**Who it is for**
- Small packing plants that stack cartons by hand. They buy from a catalogue, and their own fitters install the machine.

**What it is**
- A cobot palletiser: a six-axis collaborative arm on a powered lift column, which fills two pallets in turn.

**Work to be done**
- Payload 12.5 kg including the gripper, which carries 170 N in motion.
- Cartons from 300 x 300 x 150 mm; stacks up to 2.4 m above the floor.
- 8 cartons a minute, averaged over a pallet.
- Cartons placed within 5 mm.
- 16 hours a day, indoors, 5 to 40 °C, in cardboard dust.

**Room and handling**
- Machine and both pallets within a width of 3 m; machine no longer than 1.75 m.
- 190 kg complete, so that a 200 kg shop hoist can erect it.

**Must fit**
- Wooden pallets 1219 x 1016 mm, 125 mm high.
- Floor anchors of 1/2 inch.
- Tool face to ISO 9409-1-50-4-M6, so customers can fit other grippers.
- Mains 230 V, 1500 W; compressed air at 7 bar.

**Safety**
- One stop button halts every axis.
- A stop or a power cut drops neither the arm nor the carton.
- To be assessed to ISO 10218.

**Business**
- 300 machines a year.
- Cost to build: 25,000 US dollars at most.

## Design

**1. The far top corner sets the reach**

The pallets start 302 mm from the machine's centre line. With the arm over the middle of their length, the farthest carton's centre lies 467 mm along and 1168 mm out, or 1258 mm away. The cups hang 255 mm below the wrist 1 axis. That axis must therefore rise to 2400 + 100 of clearance + 255 = 2755 mm, and sink to 125 + 150 + 255 = 530 mm for the first layer.

The links are 613 and 572 mm, 1184 mm together. Wrist and gripper add 300 mm, and the arm's plane runs 174 mm beside the base axis, so the links must span 946 mm level.

- A fixed pedestal at mid-height would need √(946² + 1112²) = 1460 mm of links. It loses.
- A lift of 1500 mm takes the shoulder from 794 to 2294 mm. The top corner then needs √(946² + 461²) = 1052 mm, 89% of full stretch.

**2. The arm stands 429 mm in front of the screw**

Set close against the carriage, the arm would be 1380 mm from the far corner and at 98% of its stretch. A tapering cantilever brings it to the middle of the pallets. It is welded from 3 mm sheet with a 12 mm root and seat.

The price is a pitching moment of 295 N m at the shoulder plus 46 kg x 9.81 x 0.429 m, or 489 N m. Four blocks on two size 15 rails, 220 mm apart in height, take 1.1 kN each.

**3. A long screw that must not whirl**

A belt would be cheaper, but a broken belt drops the arm. One 20 x 20 ball screw does the lifting. The motor gives 3.2 N m x 2π x 0.9 / 0.020 m = 905 N. The load is an estimated 618 N at rest and up to 895 N in motion.

- 300 mm/s means 900 rpm on a span of 1885 mm. With a simply supported upper end the catalogue rule allows about 740 rpm; with both ends held square, 1080 rpm.
- Each end therefore has a matched pair of 7202 bearings. The upper pair has 28 mm spacers between its bearings and slides in a steel sleeve, since the aluminium body grows 1885 x 20 K x 11e-6 = 0.4 mm more than the screw.
- Polyurethane buffers stand 5 mm beyond each end of the stroke.

**4. A column that resists twisting**

The swinging arm twists the column, and the cartons show it. A closed tube would be stiffest, but the linear unit is screwed on from behind and cables run inside. The column is a lipped channel of 4 mm steel, 176 x 101 mm, shut by a 6 mm cover. Eight spring pins take the shear in the seams; a ledge and seven bulkheads keep the section square. The estimated twist is 4.7 mrad at the base joint's 330 N m.

**5. Six joints from three sizes**

Payload alone asks the shoulder for 12.5 x 9.81 x 1.484 m = 182 N m. The arm's own weight brings the estimated worst holds to those below. Each gear is a 100:1 strain wave, taken at 78%.

| Joint | Worst hold | Motor, lasting | Gear's mean rating | Cap |
|---|---|---|---|---|
| Base | 130 N m (swing) | 304 | 281 | 330 |
| Shoulder | 295 | 304 | 281 | 330 |
| Elbow | 168 | 148 | 140 | 190 |
| Wrist 1 | 55 | 70 | 51 | 56 |
| Wrists 2, 3 | 38 and 22 from the payload | 70 | 51 | 56 |

One size throughout would be simpler. But a large set of motor, gear and output bearing weighs 2.9 kg against 0.6, so three large wrists would add 6.9 x 9.81 x 1.18 m = 80 N m at the shoulder and pass its cap.

Crossed roller bearings carry the tilting loads: 80 x 120 mm, 60 x 90 and 45 x 70. Housings are sand cast A356, because 300 machines do not pay for die-casting tools. Spigots and radial M4 screws join the modules.

**6. A gripper that lends reach**

Clamps need gaps between cartons, so the gripper uses vacuum. Four 55 mm cups stand on a 110 mm square. At -50 kPa they hold an estimated 360 N against 170.

A milled bracket sets them 180 mm beside the last axis. Without it the top corner would need about 1210 mm of links, more than there are. It costs 12.5 x 9.81 x 0.18 = 22 N m at the flange.

**7. A base that fits between pallets**

Between the pallets the frame is 576 mm wide, of 76 x 38 x 3 mm steel tube. Acetal stops hold the pallet sensors; aluminium strips and pads take the rubbing.

Free-standing, 212 kg x 9.81 x about 0.23 m gives 478 N m against 295 N m of static overturning. That leaves too little for a hard stop, so six feet are anchored.

**8. Cabinets, cables and air**

A separate floor cabinet would take aisle space. Two cabinets hang behind the column instead.

- Mains and air enter at the front tube and run under the deck.
- A round energy chain of 100 mm bend radius carries the arm's cable and air tube through the stroke.
- 48 V and a data pair pass through the joints' centres. The 6 mm air tube runs outside the arm in slack loops, so it can be changed without opening a joint.

**9. What happens when power fails**

The lift's load turns the screw with 618 x 0.020 / 2π = 2.0 N m; the motor's brake holds 7. In each joint a spring drops a pin into a star wheel, which slips at 5.5, 3 or 0.9 N m and so softens the shock on the gear. The vacuum supply valve is open without current, and a non-return valve shuts the cups if air fails. But cardboard leaks, and a power cut can stop the compressor too, so the carton would fall in time. An air tank behind a check valve must feed the generator until the carton is taken off. It gives minutes only: 100 litres, drawn from 7 down to, say, 4 bar at the generator's 55 l/min, last 100 x 3 / 55 = 5.5. Its size has to be worked out from the time needed, and it takes floor space.

**Making**
- Base, column, cantilever, cabinets: sawn tube and laser-cut, bent sheet, welded and powder coated.
- Linear body and saddle bars: extruded 6063, with the rail and block seats milled.
- Housings and elbow: sand cast, bored, painted.
- Arm tubes: ends welded on, then both spigots cut in one fixture so the axes stay parallel.
- Shafts, hubs, flanges, covers: turned.
- Lids: moulded PC-ABS, three sizes.
- Bought: motors, gears, bearings, screw, rails, drives, controllers, vacuum generator, cups.

**Assembly and service**
1. Weld and coat the frames; fit strips, stops and sensors; bolt on the column.
2. Build the linear unit with the column's cover, then pin and screw it to the column.
3. Lay the cables, level and anchor; fit deck and shroud.
4. Bolt on the cantilever. Holes in its floor and nose admit a straight driver.
5. Hang the cabinets, which ship apart so that a 200 kg hoist can lift the rest.
6. Join the arm module by module, lay its leads, close the lids, fit the gripper.
7. In service, the deck lifts off the wired machine, and the ball nut is greased from the table's side at any height.

**Check against the brief**
The model that follows has neither the air tank of section 9 nor the medium drive that wrist 1 needs; both, and the loaded paths below, hold up its release.
- Volume, 300 a year: served by the processes above.
- Payload 12.5 kg, 170 N: to be tested at rest, missed in motion. Static holds stay under the caps, but wrist 1 by only 1 N m. The further 170 - 12.5 x 9.81 = 47 N, at 0.3, 0.872 and 1.484 m, takes wrist 1, elbow and shoulder to 69, 209 and 365 N m in their worst poses. Wrist 1 must get the medium drive, with its cap of 190. That drive's spigot is 101 mm across and wrist 2's socket 75, so the seam between them and the forearm's end have to be redrawn. Loaded paths that keep elbow and shoulder under their caps have to be worked out with the added weight, and may cost cycle time. Those paths must also keep the carton level: tilted, it asks wrist 2 for 170 x 0.312 = 53 N m before wrist 3's own weight and the carton's depth below the cups are counted, against a cap of 56; level, for 170 x 0.18 = 31. The gripper's own weight leaves about 11 kg for the carton.
- Cartons and 2.4 m stack: reach met, at 89% of stretch in the worst corner; the arm's paths past full stacks are to be tested.
- 8 a minute: not shown. The mean cycle is 60 / 8 = 7.5 s, but a full stroke up and back at 300 mm/s takes 2 x 1500 / 300 = 10 s. The lift's travel has to be worked out layer by layer, then tested; if the mean is too long, the lift needs a longer lead and a stronger motor.
- 5 mm placing: to be tested. A loaded swing twists the column by about 0.4 x 4.7 mrad, or 3 mm at 1.5 m. The share of joints, cantilever and gripper in the other 2 mm has to be worked out.
- 16 hours, 5 to 40 °C, dust: to be tested. The elbow's worst hold exceeds its motor's rating, and the heavier drive in wrist 1 adds at least 0.7 x 9.81 x 1.18 m = 8 N m to the shoulder's, which leaves 1 N m at most under its motor's 304; both need a heat run. Shoulder, elbow and, until its drive is changed, wrist 1 also pass their gears' mean ratings in the worst holds, and rely on the empty return to bring the mean down.
- Width: met, 2636 mm. Length: met, 1570 mm from anchor feet to stop button. The air tank has still to find room within both limits.
- Mass 190 kg: missed. The parts come to an estimated 212 kg. The brief's hoist lifts 200, so the cabinets ship apart and are hung after anchoring. With what they hold they weigh an estimated 34 kg, which leaves the hoist 212 - 34 = 178 kg; weighing must show that this, with the heavier drive in wrist 1, comes to 190 kg at most. Whether 212 kg complete, with the air tank and the heavier drive still to be added, may stand is a question for the buyer. The stiff column and deck are the main causes.
- Pallets, anchors, tool face, 230 V, 7 bar: met. The stops' sensors look 116 mm above the floor, at the top board of a 125 mm pallet; 14 mm holes take the 12.7 mm anchors; the tool face has four M6 on a 50 mm circle; drive, supplies and vacuum generator are bought for 230 V and 7 bar.
- 1500 W: to be tested. The controller slows moves that would take over 20 A at 48 V, or 960 W. The lift's 895 x 0.3 / 0.9 = 298 W, up to 120 W at 24 V and the arm controller's own 60 W make 1438 W before the losses of supplies and lift motor, which can use up the rest. So the controller must also slow the arm while the lift climbs.
- Stop and power cut: provided for on the arm, to be tested with the ISO 10218 assessment. The pendant's one stop button cuts the arm's 48 V and the lift drive's torque, and all seven brakes drop. Missed on the carton, which can fall in time if the air fails too; the air tank has to be sized and given a place.
- Cost: not costed; the parts list has to be priced against the 25,000 US dollars before release. Sheet weldments, sand castings and shared joint sizes serve it.
- Weak spots still open: the lift has 5 N in hand against its rating of 900 N. The medium drive in wrist 1 is at least 0.7 kg heavier, or 7 N, so a loaded start can pass the rating. The drive's short peak of 2700 N covers that; how warm the lift's motor gets over a shift is still to be measured, and if it is too warm a larger one must go in. The flexspline's screws in every joint rely on a diamond-coated shim, since plain faces would hold too little: in the wrists, with six M4, only about 48 N m against the cap of 56.

design.py (build123d, millimetres) builds the pieces and their assembly, and ends with product, the parts list, where each made piece names the folder of its shop programs. Its other words: bodies: what moves as one, the first standing still; joins: how the copies of a body hold; joints: a tree, each at 0 in the pose drawn; stops: copies that meet at the end of a range; couples: gears, screws, belts and cables; cables: drawn only; order: each copy with the way it comes from, and how far; show: about six seconds of the product at work; stands: false if it is held, hung or bolted down; mounted: what a wall, door or bench holds; beside: lies by the product; bends: pressed aside as the other moves; yearly: how many are made in a year; spec: the ratings, loads, sizes and flows of such a product; drives: what moves each axis; tools: tool points with their payload; tolerances: datums, sizes and fits that matter, by piece. Part 1 of 6:

FILE: design.py
"""Cobot palletiser: a six-axis arm on a ball-screw lift column, on an anchored base between two pallets."""
import functools
import math
from collections import defaultdict
from dataclasses import dataclass, replace

from build123d import *


LIFT_STROKE, OVERRUN = 1500, 5
BASE_TURN, UPPER_ARM_LEAN, FOREARM_RISE, WRIST_RISE, WRIST_ROLL, TOOL_TURN = -3.5, 28, 7, 11, -5, -28

# Base
TUBE_W, TUBE_H, TUBE_WALL, TUBE_CORNER, CAP_T = 38, 76, 3, 6, 3
FOOT_T, FOOT_W, FOOT_REACH, FOOT_H = 4, 96, 62, 50
TUBE_Z, TUBE_TOP = FOOT_T + TUBE_H / 2, FOOT_T + TUBE_H
BASE_HALF, FRONT_HALF = 288, 395
RAIL_Y = BASE_HALF - TUBE_W / 2
REAR_X, MID_X, FRONT_X = -20, 182, 1199
RAIL_X0, RAIL_X1 = REAR_X + TUBE_W / 2, FRONT_X - TUBE_W / 2
FRONT_FOOT_Y, REAR_FOOT_Y, INNER_FOOT_Y = 328, 135, 185
DECK_T, DECK_HALF, DECK_JOINT, DECK_SLOT_X = 3, 282, 172, 212
BEARER, BEARER_WALL, BEARER_XS = 30, 2, (520, 860)
DECK_TOP = TUBE_TOP + DECK_T
BOSS_D, BOSS_L = 22, 22
STOP_X, END_STOP_Y, STOP_W, STOP_T, STOP_H, STOP_FOOT, STOP_PITCH = 1112, 352, 48, 26, 90, 10, 68
PAD_T, STRIP_T, STRIP_X0, STRIP_X1, STRIP_H, WEAR_X, WEAR_PITCH = 12, 4, 55, 1072, 56, 22, 36
SENSOR_D, SENSOR_PITCH, SENSOR_L, SENSOR_EYE_Z = 12, 1, 44, 36  # M12 x 1 of IEC 60947-5-2
SENSOR_NUT_HOLE, SENSOR_HOLE, SENSOR_HOLE_X = 21, 14, 1020
WINDOW, WINDOW_Z, DECK_NOTCH_X, DECK_NOTCH_HALF, HOIST_NOTCH_HALF = (84, 34, 9), 33, 221, 48, 28
ANCHOR_AT, JACK_AT, CASTER_XS, CASTER_PITCH = (40, -15), (40, 15), (-12, 46), 28
PALLET_L, PALLET_W, BOARD_T, STRINGER_W, STRINGER_H = 1219, 1016, 18, 38, 89

# Column
COL_HALF, COL_DEEP, COL_FOOT_DEEP, COL_T, COL_LIP_Y = 88, 101, 168, 4, 56
PLATE_T, PLATE_HALF, PLATE_X0, PLATE_X1, COL_BOLT_Y = 12, 122, -36, 198, 106
COL_Z0, COL_STEP, COL_TOP = TUBE_TOP + PLATE_T, 392, 2262
CHEEK_X, CHEEK_Z, SHROUD_PITCH = COL_DEEP - 3 * COL_T, (COL_Z0 + COL_STEP) / 2, 220
LIP_Z0 = COL_STEP + COL_T
COVER_T, COVER_Z0, COVER_SCREW_Y, COVER_SCREW_Z, COVER_PITCH = 6, 400, 72, 426, 240
BULKHEAD_DROP, BULKHEAD_PLAY, CABLE_WAY, CABLE_WAY_X = 20, 0.2, (52, 70, 14), 46  # under each row of the cover's screws
RIB_T, RIB_Y, RIB_DEEP, RIB_FOOT, RIB_SWEEP_Z = 3, 56, 24, 53, 620
SEAM_PIN_D, SEAM_PIN_L = 8, 10
SHROUD_T, SHROUD_HALF, SHROUD_TOP, SHROUD_X0, SHROUD_X1 = 2, 57, 385, 232, 192
TOP_CAP_T, TOP_CAP_PLAY, LAMP_X, LAMP_Y, LAMP_D = 4, 0.4, 42, 44, 58
GROMMET_HOLE, LOW_PORT_Z, HIGH_PORT_Z, SIDE_PORT = 50, 520, 1170, (50, 1420)
LOOP_THREAD, LOOP_BEND, CARRIER_D, LOOP_LOW_Z, GUIDE_T, GUIDE_ZONE = 32, 30, 28, 480, 2, (480, 1360)  # the lift's cable carrier
ARM_CABLE_D, AIR_D, LOOP_WAYS = 10, 6, (-4, 5)  # the offsets of the two in the carrier

# Linear unit, about the ball screw's axis
UNIT_X = COL_DEEP + COVER_T + 26
UNIT_BACK, UNIT_FRONT, UNIT_HALF, UNIT_Z0, UNIT_Z1 = -26, 27, 55, 390, 2265
GUIDE_Y, GUIDE_SEAT, GUIDE_W, GUIDE_H, GUIDE_PITCH = 30, -18, 15, 12.5, 60
SEAT_IN, SEAT_OUT, DATUM_H, MOUTH_HALF = 22, GUIDE_Y + GUIDE_W / 2, 2, 38  # the milled rail seats, the shoulders that rails and blocks lie against, and the body's opening
BRUSH_X, BRUSH_T, BRUSH_ROOT, BRUSH_PLAY = 24.2, 1.5, 4, 0.2
RUNNER_TOP, RUNNER_W, RUNNER_L, RUNNER_PITCH = 6, 34, 57, 26
TABLE_Z0, TABLE_L, TABLE_BACK, TABLE_FACE = 405, 300, 29, 47
TABLE_Z = TABLE_Z0 + TABLE_L / 2
RUNNER_Z, SADDLE_T, WEB_IN, WEB_OUT = (-110, 110), 8, 24, 34
GREASE_Z, GREASE_WAY, GREASE_RECESS = 13, 2.5, (5.2, 0.75)  # the way from the table to the nut, and the recess for an O-ring 3 x 1 at each joint in it
SCREW_D, SCREW_LEAD, NUT_D, NUT_L, NUT_KEY_L, NUT_BLOCK_L, NUT_HOLE, RETAINER_T = 20, 20, 36, 50, 20, 56, 26, 4
NUT_KEYWAY = NUT_D / 2 + 1.8  # DIN 6885
NUT_BLOCK_X, NUT_BLOCK_Y, EAR_T, EAR_Y = 20, 21, 10, 48  # half sizes of the block, and its ears
EAR_DOWEL_L, EAR_DOWEL_SINK = 12, 7  # captive between two blind holes
END_BLOCK_H, THRUST_W, BELL_W, BELL_H, MOTOR_L = 30, 11, 80, 75, 145  # with room under the motor to draw its shaft out of the coupling
LOW_BLOCK_Z = UNIT_Z0 - END_BLOCK_H
THRUST_Z, MOTOR_Z = LOW_BLOCK_Z - 3, LOW_BLOCK_Z - BELL_H
THRUST_NIP = 0.8  # the gap under the lower block that lets the coupling housing bear on the thrust bearings
BELL_TOP = LOW_BLOCK_Z - THRUST_NIP
THRUST_BORE, THRUST_D, END_THREAD_L = 15, 35, 11  # a pair of 7202 and an M15 x 1 thread at each end of the screw
SLEEVE_D, SLEEVE_DROP, SLEEVE_SINK, PAIR_SPACER_L, END_FLOAT = 40, 40, 27, 28, 3  # the upper pair's sleeve, under and in the upper block
TOP_PAIR_Z = UNIT_Z1 - SLEEVE_DROP + END_FLOAT
TOP_NUT_Z = TOP_PAIR_Z + 2 * THRUST_W + PAIR_SPACER_L
TOP_BLOCK_X0, BLOCK_FRONT, EYE_PLATE_X1, EYE_PLATE_T, EYE_X = -55, 32, -3, 20, -33
BAND_X, BAND_T, BAND_HALF, BAND_GRIP, BAND_GROOVE = 23, 2, 23, 8, 3.5
BUFFER_D, BUFFER_L = 16, 25
BUFFER_SINK = BUFFER_L + OVERRUN - TABLE_Z0 + UNIT_Z0
BUFFER_POST = UNIT_Z1 - TABLE_Z0 - TABLE_L - LIFT_STROKE - OVERRUN - BUFFER_L

# Cantilever
ARM_X, SEAT_Z, SEAT_T, SEAT_D = 562, 613, 12, 200
ROOT_X, ROOT_T, ROOT_Z0, BEAM_HALF, TROUGH_T = UNIT_X + TABLE_FACE, 12, 416, 85, 3
NOSE_X, NOSE_Z, BEAM_PORT, AIR_PORT, FLANK_SCREW = 604, 574, (250, 545), (450, 570), (222, 584)
ROOT_ZS, ROOT_SCREW_Y, BASE_THREAD, BASE_PITCH = (455, 535, 588), 43, 20, 1.5
BEAM_TOP = SEAT_Z - SEAT_T
BEAM_SLOPE = math.atan2(NOSE_Z - ROOT_Z0 - 4, NOSE_X - ROOT_X - ROOT_T)

# Cabinets
CAB_BACK, CAB_FRONT, CAB_HALF, CAB_T, CAB_END_T, CAB_LIP, DOOR_X = -4, -200, 230, 1.5, 3, 40, -224
LIFT_CAB, ARM_CAB = (640, 1115), (1222, 1520)
LIFT_VENT, ARM_VENT = (-96, 1052, 105), (-82, 1437, 142)
CAB_FOOT_Y, CAB_FOOT_T, CAB_PORT, ARM_SOCKET, HANDLE_X, HANDLE_PITCH = 200, 3, (-70, 0), (-130, -140), -104, 132
PANEL_T, DIN_Z, DRIVE_AT = 6, 960, (-130, 866)
PANEL_X = CAB_BACK - CAB_T - PANEL_T
LOCK_Y, ISOLATOR_AT, PENDANT_Z, PENDANT_W, PENDANT_H, PENDANT_T = 180, (150, 1010), 1262, 300, 231, 42
DOOR_EDGE, CRADLE_T, BUTTON_TRAVEL = CAB_FRONT - 3, 3, 4
DOOR_SEAL_W, DOOR_SEAL_T = 6, 5  # thick enough to be squeezed at the sides too, where it lies over the shell's bends
HINGE_X, HINGE_Y, HINGE_H, HINGE_ARM, HINGE_INSET = -214, -223, 16, 3, 62  # concealed behind the door
KEEPER_AT, KEEPER_L = (-212, -202), 45  # a screw in each door that ends 1 mm under the lower hinge, so that a shut door cannot be lifted off
HINGE_REACH = (DOOR_EDGE - HINGE_X, CAB_HALF - CAB_T + HINGE_Y)
DOOR_SWING = round(math.degrees(math.acos(HINGE_ARM / math.hypot(*HINGE_REACH)) + math.atan2(HINGE_REACH[1], HINGE_REACH[0])), 1)  # until the door's flange meets the hinge
MAINS_PORT, CARTON_PORT, PENDANT_PORT = (-120, -60), (-120, 60), (-130, -60)
MODULE_Y, MODULE_W, MODULE_ZS, MODULE_FLANGE, STUD_L, STUD_HOLE = 105, 160, (1320, 1490), 2, 16, 7
# The cables that pass the entry plates, as (x, y, diameter)
RISERS = {"mains": (-66, -11, 7), "safety": (-78, 9, 6), "network": (-72, 0, 5), "earth": (-80, -8, 3)}
LAMP_WAYS, MOTOR_WAYS, FRAME_EARTH_WAY = [(-59, y, 4) for y in (3, 11)], [(-61, y, 7) for y in (-5, 5)], (-82, -9, 3)
SENSOR_WAYS = [(CAB_PORT[0], y, 3.5) for y in (-14, -9, 9, 14)]
CLIP_H, CLIP_YS, FEED_Z, RETURN_Z, RETURN_X = 14.5, (-120, 40), 940, 1075, -162  # the cables to and from the isolator

# Arm
SHOULDER_HEIGHT, UPPER_ARM, FOREARM, WRIST_OFFSET, WRIST_2, WRIST_3 = 180.7, 612.7, 571.55, 174.15, 119.85, 116.55
GAP, COLLAR, RING_T, RIM_SLANT, PCB_T, CARRIER_T, LID_ROOM, LID_BEAD = 1, 11, 2, 12, 1.6, 3, 6.9, (0.4, 3)
FOOT_D, FOOT_PCD, FOOT_FLANGE = 190, 170, 12
UPPER_TUBE, FORE_TUBE = (108, 3), (86, 2)  # diameter and wall
GEAR_RATIO, GLUE_PLAY, FIT_PLAY, SPIGOT_PLAY, BEARING_FIT, NIP = 100, 0.05, 0.04, 0.1, 0.01, 0.1  # NIP: the gap that lets a clamp bear on its bearing first
SHAFT_PITCH, SHAFT_FLAT, RING_NUT_H, SHIM_T = 0.75, 0.7, 3, 0.2
WAVE_H, WAVE_SQUEEZE, WAVE_T, BEARING_LIP, BEARING_CAP_T, RING_LAND, MAGNET_INSET = 2, 0.3, 0.4, 1.5, 3, 1.3, 3.5  # RING_LAND: a shoulder that touches an inner ring only
BRAKE_PLATE_T, STAR_T, SPRING_SQUEEZE, PIN_D, CATCH_D, PIN_STROKE = 1.5, 2, 0.35, 4, 9, 4.6
READER_GAP, DISC_T, DISC_LIP = 1.4, 2, 0.5  # from the board to an encoder disc, which leaves 0.5 over its reader
TUBE_FIT, TUBE_STEP, TUBE_PITCH, TUBE_PILOT, TUBE_NOSE, SLIP_PLAY = 0.03, 0.5, 0.5, 3, 1.5, 0.02  # the wire tube's press fit, and its threaded neck, a step under its ground diameter
THIN_BEARING_W, THIN_FLANGE = 4, (0.75, 0.8)  # the flange's height and width
X_RING, X_GROOVE_DEEP, X_GROOVE_W, BOSS_FILLET = 1.78, 1.6, 2.2, 0.8
TERMINAL_Y, DATA_PLUG_Y, DATA_PLUG_PITCH, SOCKET_D = 5.2, -13.8, 7.2, 2.9  # on the drive boards
GASKET_T, GASKET_GAP, GASKET_W, RING_STRETCH = 2, 1.3, 3.5, 0.5  # the foam is squeezed by 35%
PILLAR_ANGLES, LID_ANGLES, COVER_ANGLES, SOLENOID_ANGLE, LEAD_ANGLE, LEAD_PITCH, LEAD_STEP = (30, 150, 270), (60, 180, 300), (75, 180, 285), 210, 90, 6, 5.8


@dataclass(frozen=True)
class Size:
    """A joint module. Its axis is z, from the output face toward the lid."""
    name: str  # the parts of the drive
    shell: str  # the housing
    r: float  # barrel radius
    port_z: float
    port_x: float
    lid_wall: float
    lid_edge: float
    room_r: float  # bore under the lid
    radial: int  # M4 screws round a spigot
    ring_t: float
    ring_screws: tuple  # circle, count, thread, length
    roller: tuple  # crossed roller bearing: bore, outside, width
    seal: tuple
    hub_t: float
    flange_screws: tuple
    gear: int
    gear_d: float
    gear_w: float
    gear_l: float
    cup_d: float
    cup_screws: tuple
    gear_screws: tuple
    web_t: float
    stator: tuple  # bore, outside, length
    rotor_bore: float
    lead_r: float  # where the stator's leads rise to the phase plug
    bearing: tuple  # bore, outside, width, number
    shaft_end: float
    shaft_bore: float
    wire_tube: tuple  # outside, wall
    cover_screws: tuple  # circle, thread
    pillar_r: float
    riser: float  # from motor cover to board
    pillar: float  # from board to carrier
    tube_bearing: tuple  # bore, outside, number
    pin_r: float
    brake: tuple  # the star's bore and the friction plates' diameter
    spring: tuple  # disc spring: outside, bore, thickness, free height, and its force in N as fitted
    disc: tuple  # encoder discs: outside, and the radius midway between their two tracks
    cup_pilot: float
    dowel_l: float
    post: float = 0  # from carrier to lid
    gasket_w: float = GASKET_W  # the large lid's rounded edge draws its rim inward at the nose, so its gasket is wider
    wire_inset: float = 2.5  # from the bore under the lid to the wires that go down to the side port

    collar_r = property(lambda s: s.r - 2.5)
    socket_r = property(lambda s: s.r - 7.5)
    pocket_r = property(lambda s: s.r - 10.5)
    recess_r = property(lambda s: s.r - 21.5)
    flange_recess_r = property(lambda s: (s.flange_screws[0] + CAP_HEAD[s.flange_screws[2]]) / 2 + 2.5)
    roller_top = property(lambda s: s.ring_t + s.roller[2])
    hub_z = property(lambda s: s.ring_t + 3)
    hub_top = property(lambda s: s.roller_top + s.hub_t)
    gear_top = property(lambda s: s.hub_top + s.gear_l)
    gear_z = property(lambda s: s.gear_top - s.gear_w)
    web_top = property(lambda s: s.gear_top + s.web_t)
    front_z = property(lambda s: s.web_top - s.bearing[2])
    stator_z = property(lambda s: s.web_top + 1)
    stator_top = property(lambda s: s.stator_z + s.stator[2])
    ledge = property(lambda s: s.stator_top + 3)
    rear_z = property(lambda s: s.ledge - 2)
    rear_top = property(lambda s: s.rear_z + s.bearing[2])
    cover_z = property(lambda s: s.rear_z + 2 * NIP)
    cover_top = property(lambda s: s.rear_top + BEARING_LIP)
    plate_z = property(lambda s: s.cover_top + 0.5)
    star_z = property(lambda s: s.plate_z + BRAKE_PLATE_T)
    star_r = property(lambda s: s.pin_r - PIN_D / 2 - 0.7)
    spring_z = property(lambda s: s.star_z + STAR_T + BRAKE_PLATE_T)
    step_z = property(lambda s: s.plate_z - 0.5)
    clutch_z = property(lambda s: s.spring_z + s.spring[3] - SPRING_SQUEEZE)
    shaft_top = property(lambda s: s.board_z - READER_GAP - DISC_LIP)
    pilot_d = property(lambda s: s.shaft_end - 1)
    x_ring_z = property(lambda s: s.stator_top - 5)
    generator_z = property(lambda s: s.gear_z + 2)
    shaft_low = property(lambda s: s.generator_z - RING_NUT_H - 0.5)
    cup_z = property(lambda s: s.hub_top + SHIM_T)
    board_z = property(lambda s: s.cover_top + s.riser)
    board_top = property(lambda s: s.board_z + PCB_T)
    board_r = property(lambda s: s.room_r - 2)
    disc_z = property(lambda s: s.board_top + READER_GAP)
    tube_z = property(lambda s: s.hub_z + 1.5)
    neck_d = property(lambda s: s.wire_tube[0] - TUBE_STEP)
    neck_z = property(lambda s: s.disc_z + TUBE_PILOT)
    thread_z = property(lambda s: s.neck_z + 3 * TUBE_PITCH)
    terminal_x = property(lambda s: s.disc[0] / 2 + 7.5)
    carrier_z = property(lambda s: s.board_top + s.pillar)
    carrier_top = property(lambda s: s.carrier_z + CARRIER_T)
    top = property(lambda s: s.carrier_top + s.post + LID_ROOM)
    tip = property(lambda s: s.port_x - COLLAR)
    rim_z = property(lambda s: round(s.port_z + s.r + 0.5 - s.tip * math.tan(math.radians(RIM_SLANT))))
    lead_pad_r = property(lambda s: s.lead_r + LEAD_STEP)


LARGE = Size("Large", "Large", r=75, port_z=85, port_x=90, lid_wall=2.5, lid_edge=11, room_r=69, radial=12, ring_t=8, ring_screws=(132, 16, 4, 16), roller=(80, 120, 16), seal=(95, 110), hub_t=6,
             flange_screws=(64, 8, 6), gear=32, gear_d=110, gear_w=20, gear_l=37, cup_d=82, cup_screws=(40, 8, 6), gear_screws=(100, 12, 5), web_t=13, stator=(70, 115, 36), rotor_bore=44, lead_r=51.5,
             bearing=(25, 37, 7, 6805), shaft_end=22, shaft_bore=19, wire_tube=(18, 1), cover_screws=(126, 4), pillar_r=52, riser=16, pillar=11, tube_bearing=(20, 27, 6704), pin_r=38,
             brake=(36, 48), spring=(45, 22.4, 1.25, 2.85, 710), disc=(56, 24.3), cup_pilot=26, dowel_l=12, gasket_w=5.5)
MEDIUM = Size("Medium", "Medium", r=58, port_z=68, port_x=72, lid_wall=2.5, lid_edge=10, room_r=53, radial=10, ring_t=7, ring_screws=(100, 12, 4, 16), roller=(60, 90, 13), seal=(70, 80), hub_t=4,
              flange_screws=(48, 6, 5), gear=25, gear_d=85, gear_w=15, gear_l=29, cup_d=63, cup_screws=(30, 8, 5), gear_screws=(75, 12, 4), web_t=10, stator=(63, 90, 30), rotor_bore=40, lead_r=36.5,
              bearing=(20, 32, 7, 6804), shaft_end=18, shaft_bore=15, wire_tube=(14, 1), cover_screws=(98, 4), pillar_r=39, riser=15, pillar=10, tube_bearing=(17, 23, 6703), pin_r=28,
              brake=(28, 38), spring=(35.5, 18.3, 0.9, 2.05, 490), disc=(34, 13.5), cup_pilot=20, dowel_l=10, wire_inset=3.5)
SMALL = Size("Small", "Small", r=45, port_z=60, port_x=WRIST_2 - 60 - GAP, lid_wall=2, lid_edge=8, room_r=41, radial=8, ring_t=5, ring_screws=(77, 8, 3, 12), roller=(45, 70, 10), seal=(52, 62), hub_t=4,
             flange_screws=(35, 6, 4), gear=17, gear_d=60, gear_w=8, gear_l=20, cup_d=44, cup_screws=(21, 6, 4), gear_screws=(54, 12, 3), web_t=8, stator=(38, 68, 24), rotor_bore=24, lead_r=28,
             bearing=(17, 26, 5, 6803), shaft_end=15, shaft_bore=12, wire_tube=(11, 1), cover_screws=(75, 3), pillar_r=30.5, riser=14, pillar=10, tube_bearing=(15, 21, 6702), pin_r=21,
             brake=(22, 29), spring=(28, 15.3, 0.6, 1.3, 190), disc=(29, 11.25), cup_pilot=14, dowel_l=10)
LONG = replace(SMALL, shell="Long", port_z=75, post=15)  # wrist 1: the small drive in a longer barrel
ARM_FOOT_H = SHOULDER_HEIGHT - LARGE.port_z
ELBOW_LEG = LARGE.port_x + LARGE.port_z - MEDIUM.port_z + LONG.port_z + SMALL.port_x + GAP - WRIST_OFFSET
UPPER_SPAN = UPPER_ARM - LARGE.port_x - MEDIUM.port_x - 2 * GAP
FORE_SPAN = FOREARM - ELBOW_LEG - LONG.port_x - 2 * GAP
SHOULDER_FLARE, ELBOW_FLARE, FORE_FLARE, WRIST_FLARE = 36, 14, 22, 12
TOOL_L, TOOL_PCD, TOOL_BOSS, TOOL_BOSS_H, TOOL_RECESS = WRIST_3 - SMALL.port_z, 50, 63, 6.5, 31.5  # ISO 9409-1-50-4-M6
DIAPHRAGM_T = 1.5
TOOL_FLOOR, TOOL_PLUG_Z, TOOL_PLUG_ANGLE, TOOL_PLUG_PITCH, TOOL_FLAT = TOOL_BOSS_H + DIAPHRAGM_T - TOOL_L, -25, 80, 1, 1.2
TOOL_R, TOOL_ROOM_R = SMALL.r - 0.5, SMALL.socket_r - 1.5
HOLDER_H = 10  # of the air tube above the arm's tubes

# Gripper, from the tool face down
REACH, BRACKET_T, GRIP_D, COUPLING_T, GENERATOR_T, MANIFOLD_D, MANIFOLD_T, CUP_PLATE_T = 180, 14, 75, 12, 32, 56, 12, 4
BRACKET_POCKET = (36, 15, 9)  # width, corner radius and depth of the pocket under the bracket's waist
GENERATOR_PCD, MANIFOLD_PCD, CUP_R, NODE_D, NODE_H, NODE_RECESS, CUP_D, CUP_H = 63, 40, 78, 40, 22, 5, 55, 42
MANIFOLD_FLATS, O_RING_GROOVE = 54, (12, 16.2, 1.15)  # across; bore, outside, depth
NIPPLE_REACH = NODE_RECESS + 10
NIPPLE_L = 2 * NIPPLE_REACH + CUP_PLATE_T

PITCH = {3: 0.5, 4: 0.7, 5: 0.8, 6: 1, 8: 1.25, 10: 1.5, 12: 1.75}
CLEAR = {3: 3.4, 4: 4.5, 5: 5.5, 6: 6.6, 8: 9, 10: 11}
CAP_HEAD = {3: 5.5, 4: 7, 5: 8.5, 6: 10, 8: 13}
BUTTON_HEAD = {3: 5.7, 4: 7.6, 5: 9.5, 6: 10.5, 8: 14}
SUNK_HEAD = 2.24
RIVET_NUT = {4: (6.1, 10), 5: (7.1, 11), 6: (9.1, 13)}  # hole and length
NUT, GLAND_NUT = {3: (5.5, 2.4), 5: (8, 4.7), 6: (11, 5), 12: (19, 10)}, {12: (17, 5), 20: (24, 5), 32: (36, 5)}  # across flats and height
X, Y, Z = Vector(1, 0, 0), Vector(0, 1, 0), Vector(0, 0, 1)
CUT, SIDES, HANGING, STANDING = Mode.SUBTRACT, (-1, 1), (Align.CENTER, Align.CENTER, Align.MAX), (Align.CENTER, Align.CENTER, Align.MIN)


def at(x, y, z, out=Z):
    """A place on a face whose normal is out."""
    return Plane((x, y, z), z_dir=out).location


def polar(r, angle):
    return r * math.cos(math.radians(angle)), r * math.sin(math.radians(angle))


def circle_of(d, angles, z, out=Z):
    """Places on a bolt circle: at the angles given, or so many, evenly spaced and half a step off x."""
    if isinstance(angles, int):
        angles = [(k + 0.5) * 360 / angles for k in range(angles)]
    return [at(*polar(d / 2, a), z, out) for a in angles]


def around(r, angles, z):
    """Places that look outward from a cylinder."""
    return [at(*polar(r, a), z, Vector(*polar(1, a))) for a in angles]


def deeper(places, depth):
    return [p * Pos(0, 0, -depth) for p in places]


def on(frame, places):
    return [frame * p for p in places]


def radial_places(s, r):
    return around(r, [(k + 0.5) * 360 / s.radial for k in range(s.radial)], -GAP - COLLAR / 2)


# Screw patterns of the frame
COLUMN_BOLTS = [at(x, side * COL_BOLT_Y, COL_Z0) for x in (REAR_X, MID_X) for side in SIDES]
DECK_SCREWS = [at(MID_X + 286 * k, side * RAIL_Y, DECK_TOP) for k in range(4) for side in SIDES] + [at(FRONT_X, side * 213, DECK_TOP) for side in SIDES]
REAR_DECK_SCREWS = [at(x, side * y, DECK_TOP) for x, y in ((DECK_JOINT - 11, RAIL_Y), (REAR_X, RAIL_Y), (REAR_X, 150)) for side in SIDES]
STRIP_XS = [STRIP_X0 + 48 + 230 * k for k in range(5)]
STOP_FRAMES = [Pos(STOP_X, side * RAIL_Y, TUBE_TOP) * Rot(0, 0, 90 + 90 * side) for side in SIDES] + [Pos(FRONT_X, side * END_STOP_Y, TUBE_TOP) * Rot(0, 0, -90) for side in SIDES]
STOP_SCREWS = [at(side * STOP_PITCH / 2, 0, STOP_FOOT) for side in SIDES]
PAD_SCREWS = [at(0, -TUBE_W / 2 - PAD_T, -TUBE_H / 2 + side * WEAR_PITCH / 2, -Y) for side in SIDES]
WEAR_FRAMES = [Pos(WEAR_X, side * RAIL_Y, TUBE_TOP) * Rot(0, 0, 90 + 90 * side) for side in SIDES]
CASTER_NUTS = [at(x, side * BASE_HALF, TUBE_Z + dz * CASTER_PITCH / 2, side * Y) for x in CASTER_XS for side in SIDES for dz in SIDES]  # take the casters on which the machine is moved
SENSOR_PORTS = [at(SENSOR_HOLE_X, side * (BASE_HALF - TUBE_W), TUBE_Z, -side * Y) for side in SIDES]
COVER_SCREWS = [at(COL_DEEP + COVER_T, side * COVER_SCREW_Y, COVER_SCREW_Z + COVER_PITCH * k, X) for k in range(8) for side in SIDES]
SHROUD_SCREWS = [at(COL_FOOT_DEEP + SHROUD_T, side * COVER_SCREW_Y, CHEEK_Z + dz * SHROUD_PITCH / 2, X) for dz in SIDES for side in SIDES]
# The base joint's 330 N m shears each seam of the column with 9.4 N/mm: 4.5 kN a pin, or 140 MPa in the lip
SEAM_PINS = [Pos(0, 0, COVER_PITCH / 2) * screw for k, screw in enumerate(COVER_SCREWS) if k % 4 < 2]
BULKHEADS = [Pos(0, 0, COVER_SCREW_Z + COVER_PITCH * k - BULKHEAD_DROP) for k in range(1, 8)]
TOP_CAP_SCREWS = [at(x, side * COL_HALF, COL_TOP - 18, side * Y) for x in (20, 64) for side in SIDES]
CABINET_SCREWS = [at(0, side * 108, z, X) for z in (765, 985) for side in SIDES]
UNIT = Pos(UNIT_X, 0, 0)
UNIT_SCREWS = [at(UNIT_BACK - COVER_T, side * 48, 480 + 340 * k, -X) for k in range(6) for side in SIDES]
GUIDE_ZS = [UNIT_Z0 + 37 + GUIDE_PITCH * k for k in range(31)]
CORNER_PORTS = [(x, side * y) for x, y in ((-19.5, 48.5), (22, 49.5)) for side in SIDES]
BELL_SCREWS = [(dx * 16, side * 20) for dx in SIDES for side in SIDES]
MOTOR_SCREWS = circle_of(90, 4, MOTOR_Z - 10, -Z)
COUPLING_Z, SET_SCREWS = MOTOR_Z + 16, [at(19.5, 0, 6, X), at(16, 0, 33, X)]
SCREW_KEY = Plane((-3.5, 0, COUPLING_Z + 29), x_dir=Z, z_dir=-X).location
BAND_SCREWS = [at(BLOCK_FRONT, 0, z, X) for z in (UNIT_Z0 - BAND_GRIP / 2, UNIT_Z1 + BAND_GRIP / 2)]
BLOCK_DOWELS = [(UNIT_BACK + 4, side * GUIDE_Y) for side in SIDES]
NUT_NIPPLE, RUNNER_NIPPLE = at((TABLE_BACK + TABLE_FACE) / 2, UNIT_HALF, TABLE_Z + GREASE_Z, Y), Pos(RUNNER_TOP - 5.5, 0, RUNNER_L / 2)
NUT_Z = NUT_L - NUT_BLOCK_L / 2 - NIP  # the nut's upper face, from the middle of the carriage
NUT_KEY = Plane((0, 2.5 - NUT_D / 2, NUT_Z - NUT_L / 2), x_dir=Z, z_dir=-Y).location
RETAINER_SCREWS = [at(dx * 15.5, dy * 16.5, NUT_Z - NUT_L - RETAINER_T, -Z) for dx in SIDES for dy in SIDES]
EAR_PLUG = at(RUNNER_TOP - EAR_T / 2, EAR_Y, GREASE_Z, Y)
EAR_PORT, TABLE_PORT = at(RUNNER_TOP, GUIDE_Y - 1, GREASE_Z, X), at(TABLE_BACK, GUIDE_Y - 1, GREASE_Z, -X)
BUFFERS = [(13, side * 37) for side in SIDES]
EYE_SCREWS = [at(EYE_X, side * 36, UNIT_Z1 + END_BLOCK_H + EYE_PLATE_T) for side in SIDES]
SADDLE_SCREWS = [at(RUNNER_TOP + SADDLE_T, GUIDE_Y + dy * RUNNER_PITCH / 2, z + dz * RUNNER_PITCH / 2, X) for z in RUNNER_Z for dy in SIDES for dz in SIDES]
EAR_SCREWS = [at(RUNNER_TOP + SADDLE_T, GUIDE_Y + RUNNER_PITCH / 2, side * 5, X) for side in SIDES]
EAR_DOWELS = [at(RUNNER_TOP, GUIDE_Y + RUNNER_PITCH / 2, side * 22, X) for side in SIDES]
WEB_SCREWS = [at(TABLE_FACE, GUIDE_Y - 1, z, X) for z in (-135, -70, 0, 70, 135)]
CARRIAGE_SIDES = [Pos(0, 0, TABLE_Z), Pos(0, 0, TABLE_Z) * Rot(180, 0, 0)]
ROOT_SCREWS = [at(ROOT_X + ROOT_T, side * ROOT_SCREW_Y, z, X) for z in ROOT_ZS for side in SIDES]
ROOT_DOWELS = [at(ROOT_X, 0, z, X) for z in ROOT_ZS[::2]]
FLANK_SCREWS, AIR_GLAND = [at(FLANK_SCREW[0], side * (BEAM_HALF - 1), FLANK_SCREW[1], side * Y) for side in SIDES], at(AIR_PORT[0], BEAM_HALF - 1, AIR_PORT[1], Y)
BEAM_COVER_SCREWS = [at(x, side * 62, SEAT_Z + 1.5) for x in (220, 325, 430) for side in SIDES]
FOOT_SCREWS, FOOT_DOWELS = circle_of(FOOT_PCD, 4, FOOT_FLANGE), circle_of(FOOT_PCD, (0, 180), 0, -Z)
ARM_SEAT = Pos(ARM_X, 0, SEAT_Z)
CAB_FOOT_SCREWS = [at(x, side * CAB_FOOT_Y, LIFT_CAB[1] - CAB_END_T, -Z) for x in (-152, -52) for side in SIDES]
HANDLE_SCREWS = [at(HANDLE_X, side * HANDLE_PITCH / 2, ARM_CAB[1] - CAB_END_T, -Z) for side in SIDES]
DRIVE_SCREWS = [at(PANEL_X - 4, DRIVE_AT[0], DRIVE_AT[1] + side * 88, -X) for side in SIDES]
DIN_SCREWS = [at(PANEL_X - 1, y, DIN_Z, -X) for y in (-60, 170)]
MODULE_STUDS = {side: [at(CAB_BACK - CAB_T, side * MODULE_Y + dy * 65, z, -X) for dy in SIDES for z in (MODULE_ZS[0] - 10, MODULE_ZS[1] + 10)] for side in SIDES}
PANEL_STUDS = [at(CAB_BACK - CAB_T, side * 170, sum(LIFT_CAB) / 2 + dz * 185, -X) for side in SIDES for dz in SIDES]
CABINET_NUTS = [p * Pos(0, 0, CAB_BACK - CAB_T) * Rot(180, 0, 0) for p in CABINET_SCREWS]
BLANKING_PLUGS = [at(CAB_BACK, side * 205, ARM_CAB[1] - 34, X) for side in SIDES]
ISOLATOR_SCREWS = [at(DOOR_X - 8, ISOLATOR_AT[0] + side * 26, ISOLATOR_AT[1] + side * 26, -X) for side in SIDES]
STRIP_SCREWS = [at(x, side * (BASE_HALF + STRIP_T), TUBE_Z, side * Y) for side in SIDES for x in STRIP_XS]
WINDOWS = [Plane((x, 0, WINDOW_Z), x_dir=Y, z_dir=way).location for x, way in ((RAIL_X1, -X), (RAIL_X1 + TUBE_W, X))]
LOOP_PORTS = [Plane((x, y, z), x_dir=X, z_dir=Y).location for x, y, z in ((SIDE_PORT[0], COL_HALF, SIDE_PORT[1]), (BEAM_PORT[0], BEAM_HALF - 1, BEAM_PORT[1]))]

# Earth studs: the place of each on its weldment, and the ways in which its ring terminals point
EARTH = {"base": (Plane((MID_X + TUBE_W / 2, -70, TUBE_Z), x_dir=Y, z_dir=X).location, (0,)), "column": (Pos(180, -36, COL_Z0), (180, 50)),
         "mains": (Pos(-160, -20, LIFT_CAB[0] + CAB_END_T), (-45,)), "lift cabinet": (Pos(-150, -130, LIFT_CAB[0] + CAB_END_T), (-110, 20, 100)), "arm cabinet": (Pos(-165, -100, ARM_CAB[0] + CAB_END_T), (-100, 10, 95)),
         "lift door": (Plane((DOOR_X + CAB_T, -150, LIFT_CAB[0] + 130), x_dir=-Z, z_dir=X).location, (0,)), "arm door": (Plane((DOOR_X + CAB_T, -150, ARM_CAB[0] + 130), x_dir=-Z, z_dir=X).location, (0,))}
EARTH_FLANGE, TERMINAL_T, TERMINAL_L, TERMINAL_D = 1, 0.8, 15, 4.5


def terminals(name):
    stud, angles = EARTH[name]
    return [stud * Pos(0, 0, EARTH_FLANGE + k * TERMINAL_T) * Rot(0, 0, angle) for k, angle in enumerate(angles)]


def hinge_frames(cabinet):
    return [Pos(HINGE_X, HINGE_Y, z) for z in (cabinet[0] + HINGE_INSET, cabinet[1] - HINGE_INSET)]


def keeper_place(cabinet):
    return at(*KEEPER_AT, cabinet[0], -Z)


def lock_place(cabinet):
    return Plane((DOOR_X, LOCK_Y, sum(cabinet) / 2), x_dir=Y, z_dir=-X).location


def port(s):
    """The frame of a side port, in which the next joint's output face lies."""
    return Pos(s.port_x + GAP, 0, s.port_z) * Rot(0, 90, 0)


def rim(s):
    """The slanted face on which the lid sits."""
    return Plane(Pos(0, 0, s.rim_z) * Rot(0, -RIM_SLANT, 0))


ELBOW_PORTS = [Pos(0, 0, ELBOW_LEG + GAP), Pos(ELBOW_LEG + GAP, 0, 0) * Rot(0, 90, 0)]


# Features

def outline(points, plane=Plane.XY):
    """A polygon. A third number rounds that corner or, if negative, chamfers it."""
    with BuildSketch(plane) as sketch:
        Polygon(*[p[:2] for p in points], align=None)
        for u, v, size in (p for p in points if len(p) > 2 and p[2]):
            corner = sketch.vertices().sort_by_distance((u, v, 0))[0]
            fillet(corner, size) if size > 0 else chamfer(corner, -size)
    return sketch.sketch


def mirrored(points):
    """An outline from its half at positive y."""
    return points + [(p[0], -p[1], *p[2:]) for p in reversed(points)]


def prism(points, plane, length, mode=Mode.ADD):
    extrude(outline(points, plane), length, dir=plane.z_dir, mode=mode)


def turned(points, mode=Mode.ADD, place=Location()):
    """A half section of (radius, z), revolved."""
    revolve(outline(points, Plane(place * Plane.XZ.location)), Axis(place.position, Plane(place).z_dir), mode=mode)


def block(x0, x1, y0, y1, z0, z1, mode=Mode.ADD):
    with Locations(((x0 + x1) / 2, (y0 + y1) / 2, (z0 + z1) / 2)):
        Box(abs(x1 - x0), abs(y1 - y0), abs(z1 - z0), mode=mode)


def slab(place, w, h, corner, length, mode=Mode.ADD):
    """A rounded rectangle, extruded outward from a place."""
    prism([(-w / 2, -h / 2, corner), (w / 2, -h / 2, corner), (w / 2, h / 2, corner), (-w / 2, h / 2, corner)], Plane(place), length, mode)


def studs(places, d, length, mode=Mode.ADD):
    with Locations(*places):
        Cylinder(d / 2, length, align=STANDING, mode=mode)


def holes(places, d, depth):
    with Locations(*places):
        Cylinder(d / 2, depth, align=HANGING, mode=CUT)


def tapped(places, m, depth):
    """Blind threads, drilled three pitches deeper."""
    holes(places, m, depth)
    holes(places, m - PITCH[m], depth + 3 * PITCH[m])


def countersunk(places, m, depth, sink=0.0):
    holes(places, CLEAR[m], depth)
    with Locations(*places):
        Cone(1, SUNK_HEAD * m / 2 + sink, SUNK_HEAD * m / 2 + sink - 1, align=HANGING, mode=CUT)


def counterbored(places, m, depth, seat):
    holes(places, CLEAR[m], depth)
    holes(places, CAP_HEAD[m] + 1, seat)


def for_rivet_nuts(places, m, wall):
    holes(places, RIVET_NUT[m][0], wall)


def folded(path, t):
    """The section of a bent sheet along its centre line, with bends of one thickness inside."""
    points = [Vector(*p) for p in path]
    ways = [(b - a).normalized() for a, b in zip(points, points[1:])]
    faces = {1: [], -1: []}
    for k, p in enumerate(points):
        before, after = ways[max(k - 1, 0)], ways[min(k, len(ways) - 1)]
        turn, across = before.cross(after).Z, Z.cross(before + after) / (1 + before.dot(after))
        for side in SIDES:
            q = p + across * (side * t / 2)
            faces[side].append((q.X, q.Y, 0 if abs(turn) < 1e-6 else t if turn * side > 0 else 2 * t))
    return faces[1] + faces[-1][::-1]


def ring(bore, outside, z0, z1):
    turned([(bore / 2, z0), (outside / 2, z0), (outside / 2, z1), (bore / 2, z1)])


def across_y(y):
    """A sketch plane of (x, z) that is extruded toward -y."""
    return Plane.XZ.offset(-y)


def box_tube(plane, length):
    slab(plane.location, TUBE_W, TUBE_H, TUBE_CORNER, length)
    slab(plane.location, TUBE_W - 2 * TUBE_WALL, TUBE_H - 2 * TUBE_WALL, TUBE_CORNER - TUBE_WALL, length, CUT)


def cross_tube(x, half):
    box_tube(Plane((x, half, TUBE_Z), x_dir=X, z_dir=-Y), 2 * half)


def over(places, x):
    return [p for p in places if abs(p.position.X - x) < 1]

# Base: a welded frame of rectangular tube under a screwed deck

def make_side_rail(side):
    with BuildPart() as rail:
        box_tube(Plane((RAIL_X0, side * RAIL_Y, TUBE_Z), x_dir=Y, z_dir=X), RAIL_X1 - RAIL_X0)
        stop, wear = STOP_FRAMES[side > 0], WEAR_FRAMES[side > 0]
        for_rivet_nuts(deeper([p for p in DECK_SCREWS + REAR_DECK_SCREWS if p.position.Y * side > RAIL_Y - 1 and p.position.X > 0], DECK_T), 5, TUBE_WALL)
        for_rivet_nuts(deeper([p for p in STRIP_SCREWS if p.position.Y * side > 0], STRIP_T), 4, TUBE_WALL)
        for_rivet_nuts(on(stop, deeper(STOP_SCREWS, STOP_FOOT)) + on(stop, deeper(PAD_SCREWS, PAD_T)) + on(wear, deeper(PAD_SCREWS, PAD_T)), 6, TUBE_WALL)
        for_rivet_nuts([p for p in over(CASTER_NUTS, CASTER_XS[1]) if p.position.Y * side > 0], 6, TUBE_WALL)
        holes([stop], SENSOR_NUT_HOLE, TUBE_WALL)
        holes([SENSOR_PORTS[side > 0]], SENSOR_HOLE, TUBE_WALL)
    return rail.part


def make_front_tube():
    with BuildPart() as tube:
        cross_tube(FRONT_X, FRONT_HALF - CAP_T)
        for_rivet_nuts(deeper(over(DECK_SCREWS, FRONT_X), DECK_T), 5, TUBE_WALL)
        for stop in STOP_FRAMES[2:]:
            for_rivet_nuts(on(stop, deeper(STOP_SCREWS, STOP_FOOT) + deeper(PAD_SCREWS, PAD_T)), 6, TUBE_WALL)
        holes(STOP_FRAMES[2:], SENSOR_NUT_HOLE, TUBE_WALL)
        holes([at(FRONT_X, 0, TUBE_TOP)], BOSS_D + 0.2, TUBE_WALL)
        slab(WINDOWS[1], *WINDOW, -TUBE_W, CUT)
    return tube.part


def make_rear_tube():
    with BuildPart() as tube:
        cross_tube(REAR_X, BASE_HALF - CAP_T)
        for_rivet_nuts(deeper(over(REAR_DECK_SCREWS, REAR_X), DECK_T), 5, TUBE_WALL)
        holes(deeper(over(COLUMN_BOLTS, REAR_X), PLATE_T), BOSS_D + 0.2, TUBE_WALL)
    return tube.part


def make_middle_tube():
    with BuildPart() as tube:
        cross_tube(MID_X, BASE_HALF - TUBE_W)
        holes(deeper(over(COLUMN_BOLTS, MID_X), PLATE_T), BOSS_D + 0.2, TUBE_WALL)
    return tube.part


def make_deck_bearer():
    """Two of these leave fields of 310 x 500, in which a foot with 1000 N puts 140 MPa into the deck. The cables pass under them."""
    half = BASE_HALF - TUBE_W
    with BuildPart() as bearer:
        slab(at(0, half, 0, -Y), BEARER, BEARER, 2 * BEARER_WALL, 2 * half)
        slab(at(0, half, 0, -Y), BEARER - 2 * BEARER_WALL, BEARER - 2 * BEARER_WALL, BEARER_WALL, 2 * half, CUT)
    return bearer.part


def make_tube_cap(rear=False):
    with BuildPart() as cap:
        slab(Location(), TUBE_W, TUBE_H, TUBE_CORNER, CAP_T)
        if rear:
            for_rivet_nuts([at(CASTER_XS[0] - REAR_X, dz * CASTER_PITCH / 2, CAP_T) for dz in SIDES], 6, CAP_T)
    return cap.part


def make_threaded_boss():
    with BuildPart() as boss:
        turned([(5, 0), (BOSS_D / 2, 0, -2), (BOSS_D / 2, -BOSS_L, -1), (5, -BOSS_L)])
    return boss.part


def make_anchor_foot():
    """A channel that reaches along x from the tube's face, with holes for a 1/2 inch anchor and, under a weld nut, an M12 jacking bolt."""
    y = (FOOT_W - FOOT_T) / 2
    with BuildPart() as foot:
        prism(folded([(-y, FOOT_H), (-y, FOOT_T / 2), (y, FOOT_T / 2), (y, FOOT_H)], FOOT_T), Plane.YZ, FOOT_REACH - 14)
        flat = FOOT_W / 2 - 2 * FOOT_T
        prism(mirrored([(FOOT_REACH - 14, flat), (FOOT_REACH, flat - 18, 20)]), Plane.XY, FOOT_T)
        prism([(FOOT_REACH - 14, FOOT_H - 22), (FOOT_REACH - 14, FOOT_H), (FOOT_REACH - 36, FOOT_H)], across_y(FOOT_W), 2 * FOOT_W, CUT)
        holes([at(*ANCHOR_AT, FOOT_T)], 14, FOOT_T)
        holes([at(*JACK_AT, FOOT_T)], 13, FOOT_T)
    return foot.part


def make_deck():
    """Its notches for the cables and the hoist ring are open, so it lifts off the wired machine to reach the inner anchors."""
    notch = RAIL_Y - STOP_T / 2 - 2
    with BuildPart() as deck:
        prism(mirrored([(DECK_NOTCH_X, DECK_NOTCH_HALF, 4), (PLATE_X1 + 2, DECK_NOTCH_HALF, 4), (PLATE_X1 + 2, PLATE_HALF + 2, 3), (DECK_JOINT + 1, PLATE_HALF + 2, 2), (DECK_JOINT + 1, DECK_HALF, 4),
                        (STOP_X - 50, DECK_HALF, 4), (STOP_X - 50, notch, 3), (FRONT_X - 10, notch, 6), (FRONT_X + 12, notch - 24, 6), (FRONT_X + 12, HOIST_NOTCH_HALF, 3), (RAIL_X1 + 2, HOIST_NOTCH_HALF, 8)]),
              Plane.XY.offset(TUBE_TOP), DECK_T)
        holes(DECK_SCREWS, CLEAR[5], DECK_T)
    return deck.part


def make_edge_guard():
    """Keeps the cables off the edge of the deck's notch."""
    half = DECK_NOTCH_HALF - 5
    with BuildPart() as guard:
        prism([(-1.5, -1, 1), (6, -1), (6, 0), (0, 0), (0, DECK_T), (6, DECK_T), (6, DECK_T + 1), (-1.5, DECK_T + 1, 1)], across_y(half), 2 * half)
    return guard.part


def make_rear_deck():
    with BuildPart() as deck:
        prism([(REAR_X - 13, PLATE_HALF + 2, 2), (DECK_JOINT - 1, PLATE_HALF + 2, 2), (DECK_JOINT - 1, DECK_HALF, 4), (REAR_X - 13, DECK_HALF, 4)], Plane.XY.offset(-DECK_T / 2), DECK_T)
        holes([at(p.position.X, p.position.Y, DECK_T / 2) for p in REAR_DECK_SCREWS if p.position.Y > 0], CLEAR[5], DECK_T)
    return deck.part


def make_rubbing_strip():
    middle = (STRIP_X0 + STRIP_X1) / 2
    with BuildPart() as strip:
        slab(Location(), STRIP_X1 - STRIP_X0, STRIP_H, 6, STRIP_T)
        countersunk([at(x - middle, 0, STRIP_T) for x in STRIP_XS], 4, STRIP_T)
    return strip.part


def make_pallet_stop():
    """An upright guide that houses a pallet sensor, which looks along -y at the edge of the pallet's top board."""
    foot = STOP_PITCH / 2 + 11
    with BuildPart() as stop:
        prism([(-foot, 0), (foot, 0), (foot, STOP_FOOT, 2), (STOP_W / 2, STOP_FOOT, 3.5), (STOP_W / 2, STOP_H, 14), (-STOP_W / 2, STOP_H, 14), (-STOP_W / 2, STOP_FOOT, 3.5), (-foot, STOP_FOOT, 2)],
              across_y(STOP_T / 2), STOP_T)
        holes(STOP_SCREWS, CLEAR[6], STOP_FOOT)
        holes([at(0, 0, 0, -Z)], SENSOR_D, SENSOR_L + 3)
        holes([at(0, 0, 0, -Z)], SENSOR_D - SENSOR_PITCH, SENSOR_L + 3 + 3 * SENSOR_PITCH)
        holes([at(0, -STOP_T / 2, SENSOR_EYE_Z, -Y)], 7, STOP_T / 2)
    return stop.part


def make_wear_pad(top):
    """The bright bar that the pallet slides on: up the face of a stop, or short on the rail."""
    low = -TUBE_H + 6
    with BuildPart() as pad:
        half = [(low, 24, 3), (-6, 24, 3), (-6, 14, 3), (top, 14, 8)] if top > 0 else [(low, 14, 3), (top, 14, 3)]
        prism([(x, z, r) for z, x, r in mirrored(half)], across_y(-TUBE_W / 2), PAD_T)
        countersunk(PAD_SCREWS, 6, PAD_T)
        if top > SENSOR_EYE_Z:
            holes([at(0, -TUBE_W / 2 - PAD_T, SENSOR_EYE_Z, -Y)], 13, PAD_T)  # for the sensor's beam
    return pad.part


def make_pallet_sensor():
    with BuildPart() as sensor:
        turned([(0, -10), (5, -10), (5, -6), (SENSOR_D / 2, -6), (SENSOR_D / 2, SENSOR_L, -1), (0, SENSOR_L)])
    return sensor.part


def make_hoist_ring():
    with BuildPart() as hoist:
        turned([(0, -17), (5, -17), (5, 0), (15, 0), (15, 20, -2), (8, 20), (8, 32, -1), (0, 32)])
        with BuildLine(Plane.YZ):
            FilletPolyline((-21, 6), (-21, 78), (21, 78), (21, 6), radius=20)
        with BuildSketch(Plane.XY.offset(6)):
            with Locations((0, -21)):
                Circle(4.5)
        sweep()
        studs([at(0, -22, 13, Y)], 7, 44)
    return hoist.part


def make_pallet():
    deck = BOARD_T + STRINGER_H
    with BuildPart() as pallet:
        for y in (0, (PALLET_W - STRINGER_W) / 2, PALLET_W - STRINGER_W):
            notches = [p for x in (150, PALLET_L - 378) for p in ((x, BOARD_T), (x + 12, BOARD_T + 36, 14), (x + 216, BOARD_T + 36, 14), (x + 228, BOARD_T))]
            prism([(0, BOARD_T), *notches, (PALLET_L, BOARD_T), (PALLET_L, deck), (0, deck)], across_y(y + STRINGER_W), STRINGER_W)
        for z, pitch, count in ((deck, 171, 2), (0, 184, 1)):
            for x, width in [(70, 140), (PALLET_L - 70, 140)] + [(PALLET_L / 2 + k * pitch, 92) for k in range(-count, count + 1)]:
                block(x - width / 2, x + width / 2, 0, PALLET_W, z, z + BOARD_T)
    return pallet.part


# Column: a lipped channel, deeper at the foot where it holds the lift motor. Ledge and bulkheads keep its section square.
# At full lift the base joint's 330 N m turn the carriage 4.7 mrad, with 40 MPa at the ledge and 45 in the top lip; a loaded swing asks 0.4 of that.
# A hard stop, with 500 N m of pitch and 290 N across, puts 80 MPa into the top lip and 2.9 kN on a top screw, which is tightened to 7.

def make_foot_plate():
    with BuildPart() as plate:
        slab(Pos((PLATE_X0 + PLATE_X1) / 2, 0, TUBE_TOP), PLATE_X1 - PLATE_X0, 2 * PLATE_HALF, 10, PLATE_T)
        holes(COLUMN_BOLTS, 13, PLATE_T)
    return plate.part


def make_column():
    y, half = COL_HALF - COL_T / 2, COL_T / 2
    with BuildPart() as column:
        prism(folded(mirrored([(COL_DEEP - half, COL_LIP_Y), (COL_DEEP - half, y), (half, y)]), COL_T), Plane.XY.offset(LIP_Z0), COL_TOP - LIP_Z0)
        prism(folded(mirrored([(CHEEK_X, y), (half, y)]), COL_T), Plane.XY.offset(COL_Z0), LIP_Z0 - COL_Z0)
        for_rivet_nuts(deeper(COVER_SCREWS, COVER_T), 6, COL_T)
        holes(deeper(SEAM_PINS, COVER_T), SEAM_PIN_D, COL_T)
        holes(TOP_CAP_SCREWS, CLEAR[5], COL_T)
        holes([at(0, 0, z, -X) for z in (LOW_PORT_Z, HIGH_PORT_Z)], GROMMET_HOLE, COL_T)
        holes(LOOP_PORTS[:1], LOOP_THREAD + 0.5, COL_T)
    return column.part


def make_foot_cheek():
    """Welded to the column's side, which it carries forward round the motor."""
    y, x, high = COL_HALF - COL_T / 2, COL_FOOT_DEEP - COL_T / 2, COL_STEP - COL_Z0
    with BuildPart() as cheek:
        prism(folded([(CHEEK_X, y), (x, y), (x, COL_LIP_Y)], COL_T), Plane.XY.offset(-high / 2), high)
        for_rivet_nuts([at(COL_FOOT_DEEP, COVER_SCREW_Y, side * SHROUD_PITCH / 2, X) for side in SIDES], 5, COL_T)
    return cheek.part


def cable_way(z):
    return Pos(CABLE_WAY_X, 0, z + COL_T)


def make_ledge():
    """Lies across the column and on both cheeks, welded all round. It passes the lips' load down, and the closed column's torque into the open foot."""
    inside = COL_HALF - COL_T - BULKHEAD_PLAY
    with BuildPart() as ledge:
        prism(mirrored([(COL_T, inside, -6), (CHEEK_X, inside), (CHEEK_X, COL_HALF), (COL_FOOT_DEEP, COL_HALF, 2), (COL_FOOT_DEEP, COL_LIP_Y, 2), (COL_DEEP, COL_LIP_Y, 10)]), Plane.XY.offset(COL_STEP), COL_T)
        slab(cable_way(COL_STEP), *CABLE_WAY, -COL_T, CUT)
    return ledge.part


def make_bulkhead():
    """Welded to back, sides and lips. Its front edge stands back from the linear unit's screws."""
    inside, lip = COL_HALF - COL_T - BULKHEAD_PLAY, COL_DEEP - COL_T - BULKHEAD_PLAY
    with BuildPart() as bulkhead:
        prism(mirrored([(COL_T, inside, -6), (lip, inside, -6), (lip, COL_LIP_Y + 2), (lip - 4, COL_LIP_Y - 2)]), Plane.XY, COL_T)
        slab(cable_way(0), *CABLE_WAY, -COL_T, CUT)
    return bulkhead.part


def make_cabinet_plate():
    with BuildPart() as plate:
        slab(Plane((CAB_BACK, 0, 875), x_dir=Y, z_dir=X).location, 248, 380, 8, -CAB_BACK)
        slab(Plane((CAB_BACK, 0, 875), x_dir=Y, z_dir=X).location, 130, 320, 12, -CAB_BACK, CUT)
        holes(CABINET_SCREWS, CLEAR[6], -CAB_BACK)
    return plate.part


def make_column_cover():
    with BuildPart() as cover:
        slab(Plane((COL_DEEP, 0, (COVER_Z0 + COL_TOP) / 2), x_dir=Y, z_dir=X).location, 2 * COL_HALF - 8, COL_TOP - COVER_Z0, 3, COVER_T)
        holes(COVER_SCREWS + on(UNIT, UNIT_SCREWS), CLEAR[6], COVER_T)
        holes(SEAM_PINS, SEAM_PIN_D, COVER_T)
    return cover.part


def make_cover_rib():
    """Welded on the cover beside the linear body; it sweeps forward at the foot."""
    with BuildPart() as rib:
        with BuildSketch(across_y(RIB_T / 2)):
            with BuildLine():
                Polyline((RIB_FOOT, COVER_Z0), (0, COVER_Z0), (0, COL_TOP), (RIB_DEEP, COL_TOP), (RIB_DEEP, RIB_SWEEP_Z))
                TangentArc((RIB_DEEP, RIB_SWEEP_Z), (RIB_FOOT, COVER_Z0), tangent=(0, -1))
            make_face()
        extrude(amount=RIB_T, dir=-Y)
    return rib.part


def make_carrier_guide():
    """With the column's side it forms the trough in which the carrier's fixed run hangs. A driver reaches two of the cabinet's screws through it."""
    x, y = SIDE_PORT[0] - CARRIER_D / 2 - 5, COL_HALF + LOOP_BEND + CARRIER_D / 2 + 5
    with BuildPart() as guide:
        prism(folded([(x, COL_HALF), (x, y), (x + 1.5 * CARRIER_D, y)], GUIDE_T), Plane.XY.offset(GUIDE_ZONE[0]), GUIDE_ZONE[1] - GUIDE_ZONE[0])
        holes(deeper([p for p in CABINET_SCREWS if p.position.Y > 0], -x - GUIDE_T), 16, 2 * GUIDE_T)
    return guide.part


def make_carrier_elbow():
    """Turns the carrier toward y, and grips it."""
    bore, outside = CARRIER_D / 2 - 2, CARRIER_D / 2 + 3
    with BuildPart() as elbow:
        with BuildSketch():
            Circle(outside + 1)
            Circle(bore, mode=CUT)
        revolve(axis=Axis((0, LOOP_BEND, 0), -X), revolution_arc=90)
        ring(2 * bore, LOOP_THREAD, -10, 0)
        turned([(CARRIER_D / 2, 0), (outside + 2, 0), (outside + 2, 24, -2), (CARRIER_D / 2, 24)], place=at(0, LOOP_BEND, LOOP_BEND, Y))
    return elbow.part


def make_column_cap():
    y, z = COL_HALF - COL_T - TOP_CAP_PLAY - TOP_CAP_T / 2, COL_TOP - TOP_CAP_T / 2
    with BuildPart() as cap:
        prism(folded([(-y, z - 28), (-y, z), (y, z), (y, z - 28)], TOP_CAP_T), Plane.YZ.offset(2 * COL_T + 0.5), COL_DEEP - 4 * COL_T - 1)
        for_rivet_nuts(deeper(TOP_CAP_SCREWS, COL_T + TOP_CAP_PLAY), 5, TOP_CAP_T)
        holes([at(LAMP_X, side * LAMP_Y, COL_TOP) for side in SIDES], 20.5, TOP_CAP_T)
    return cap.part
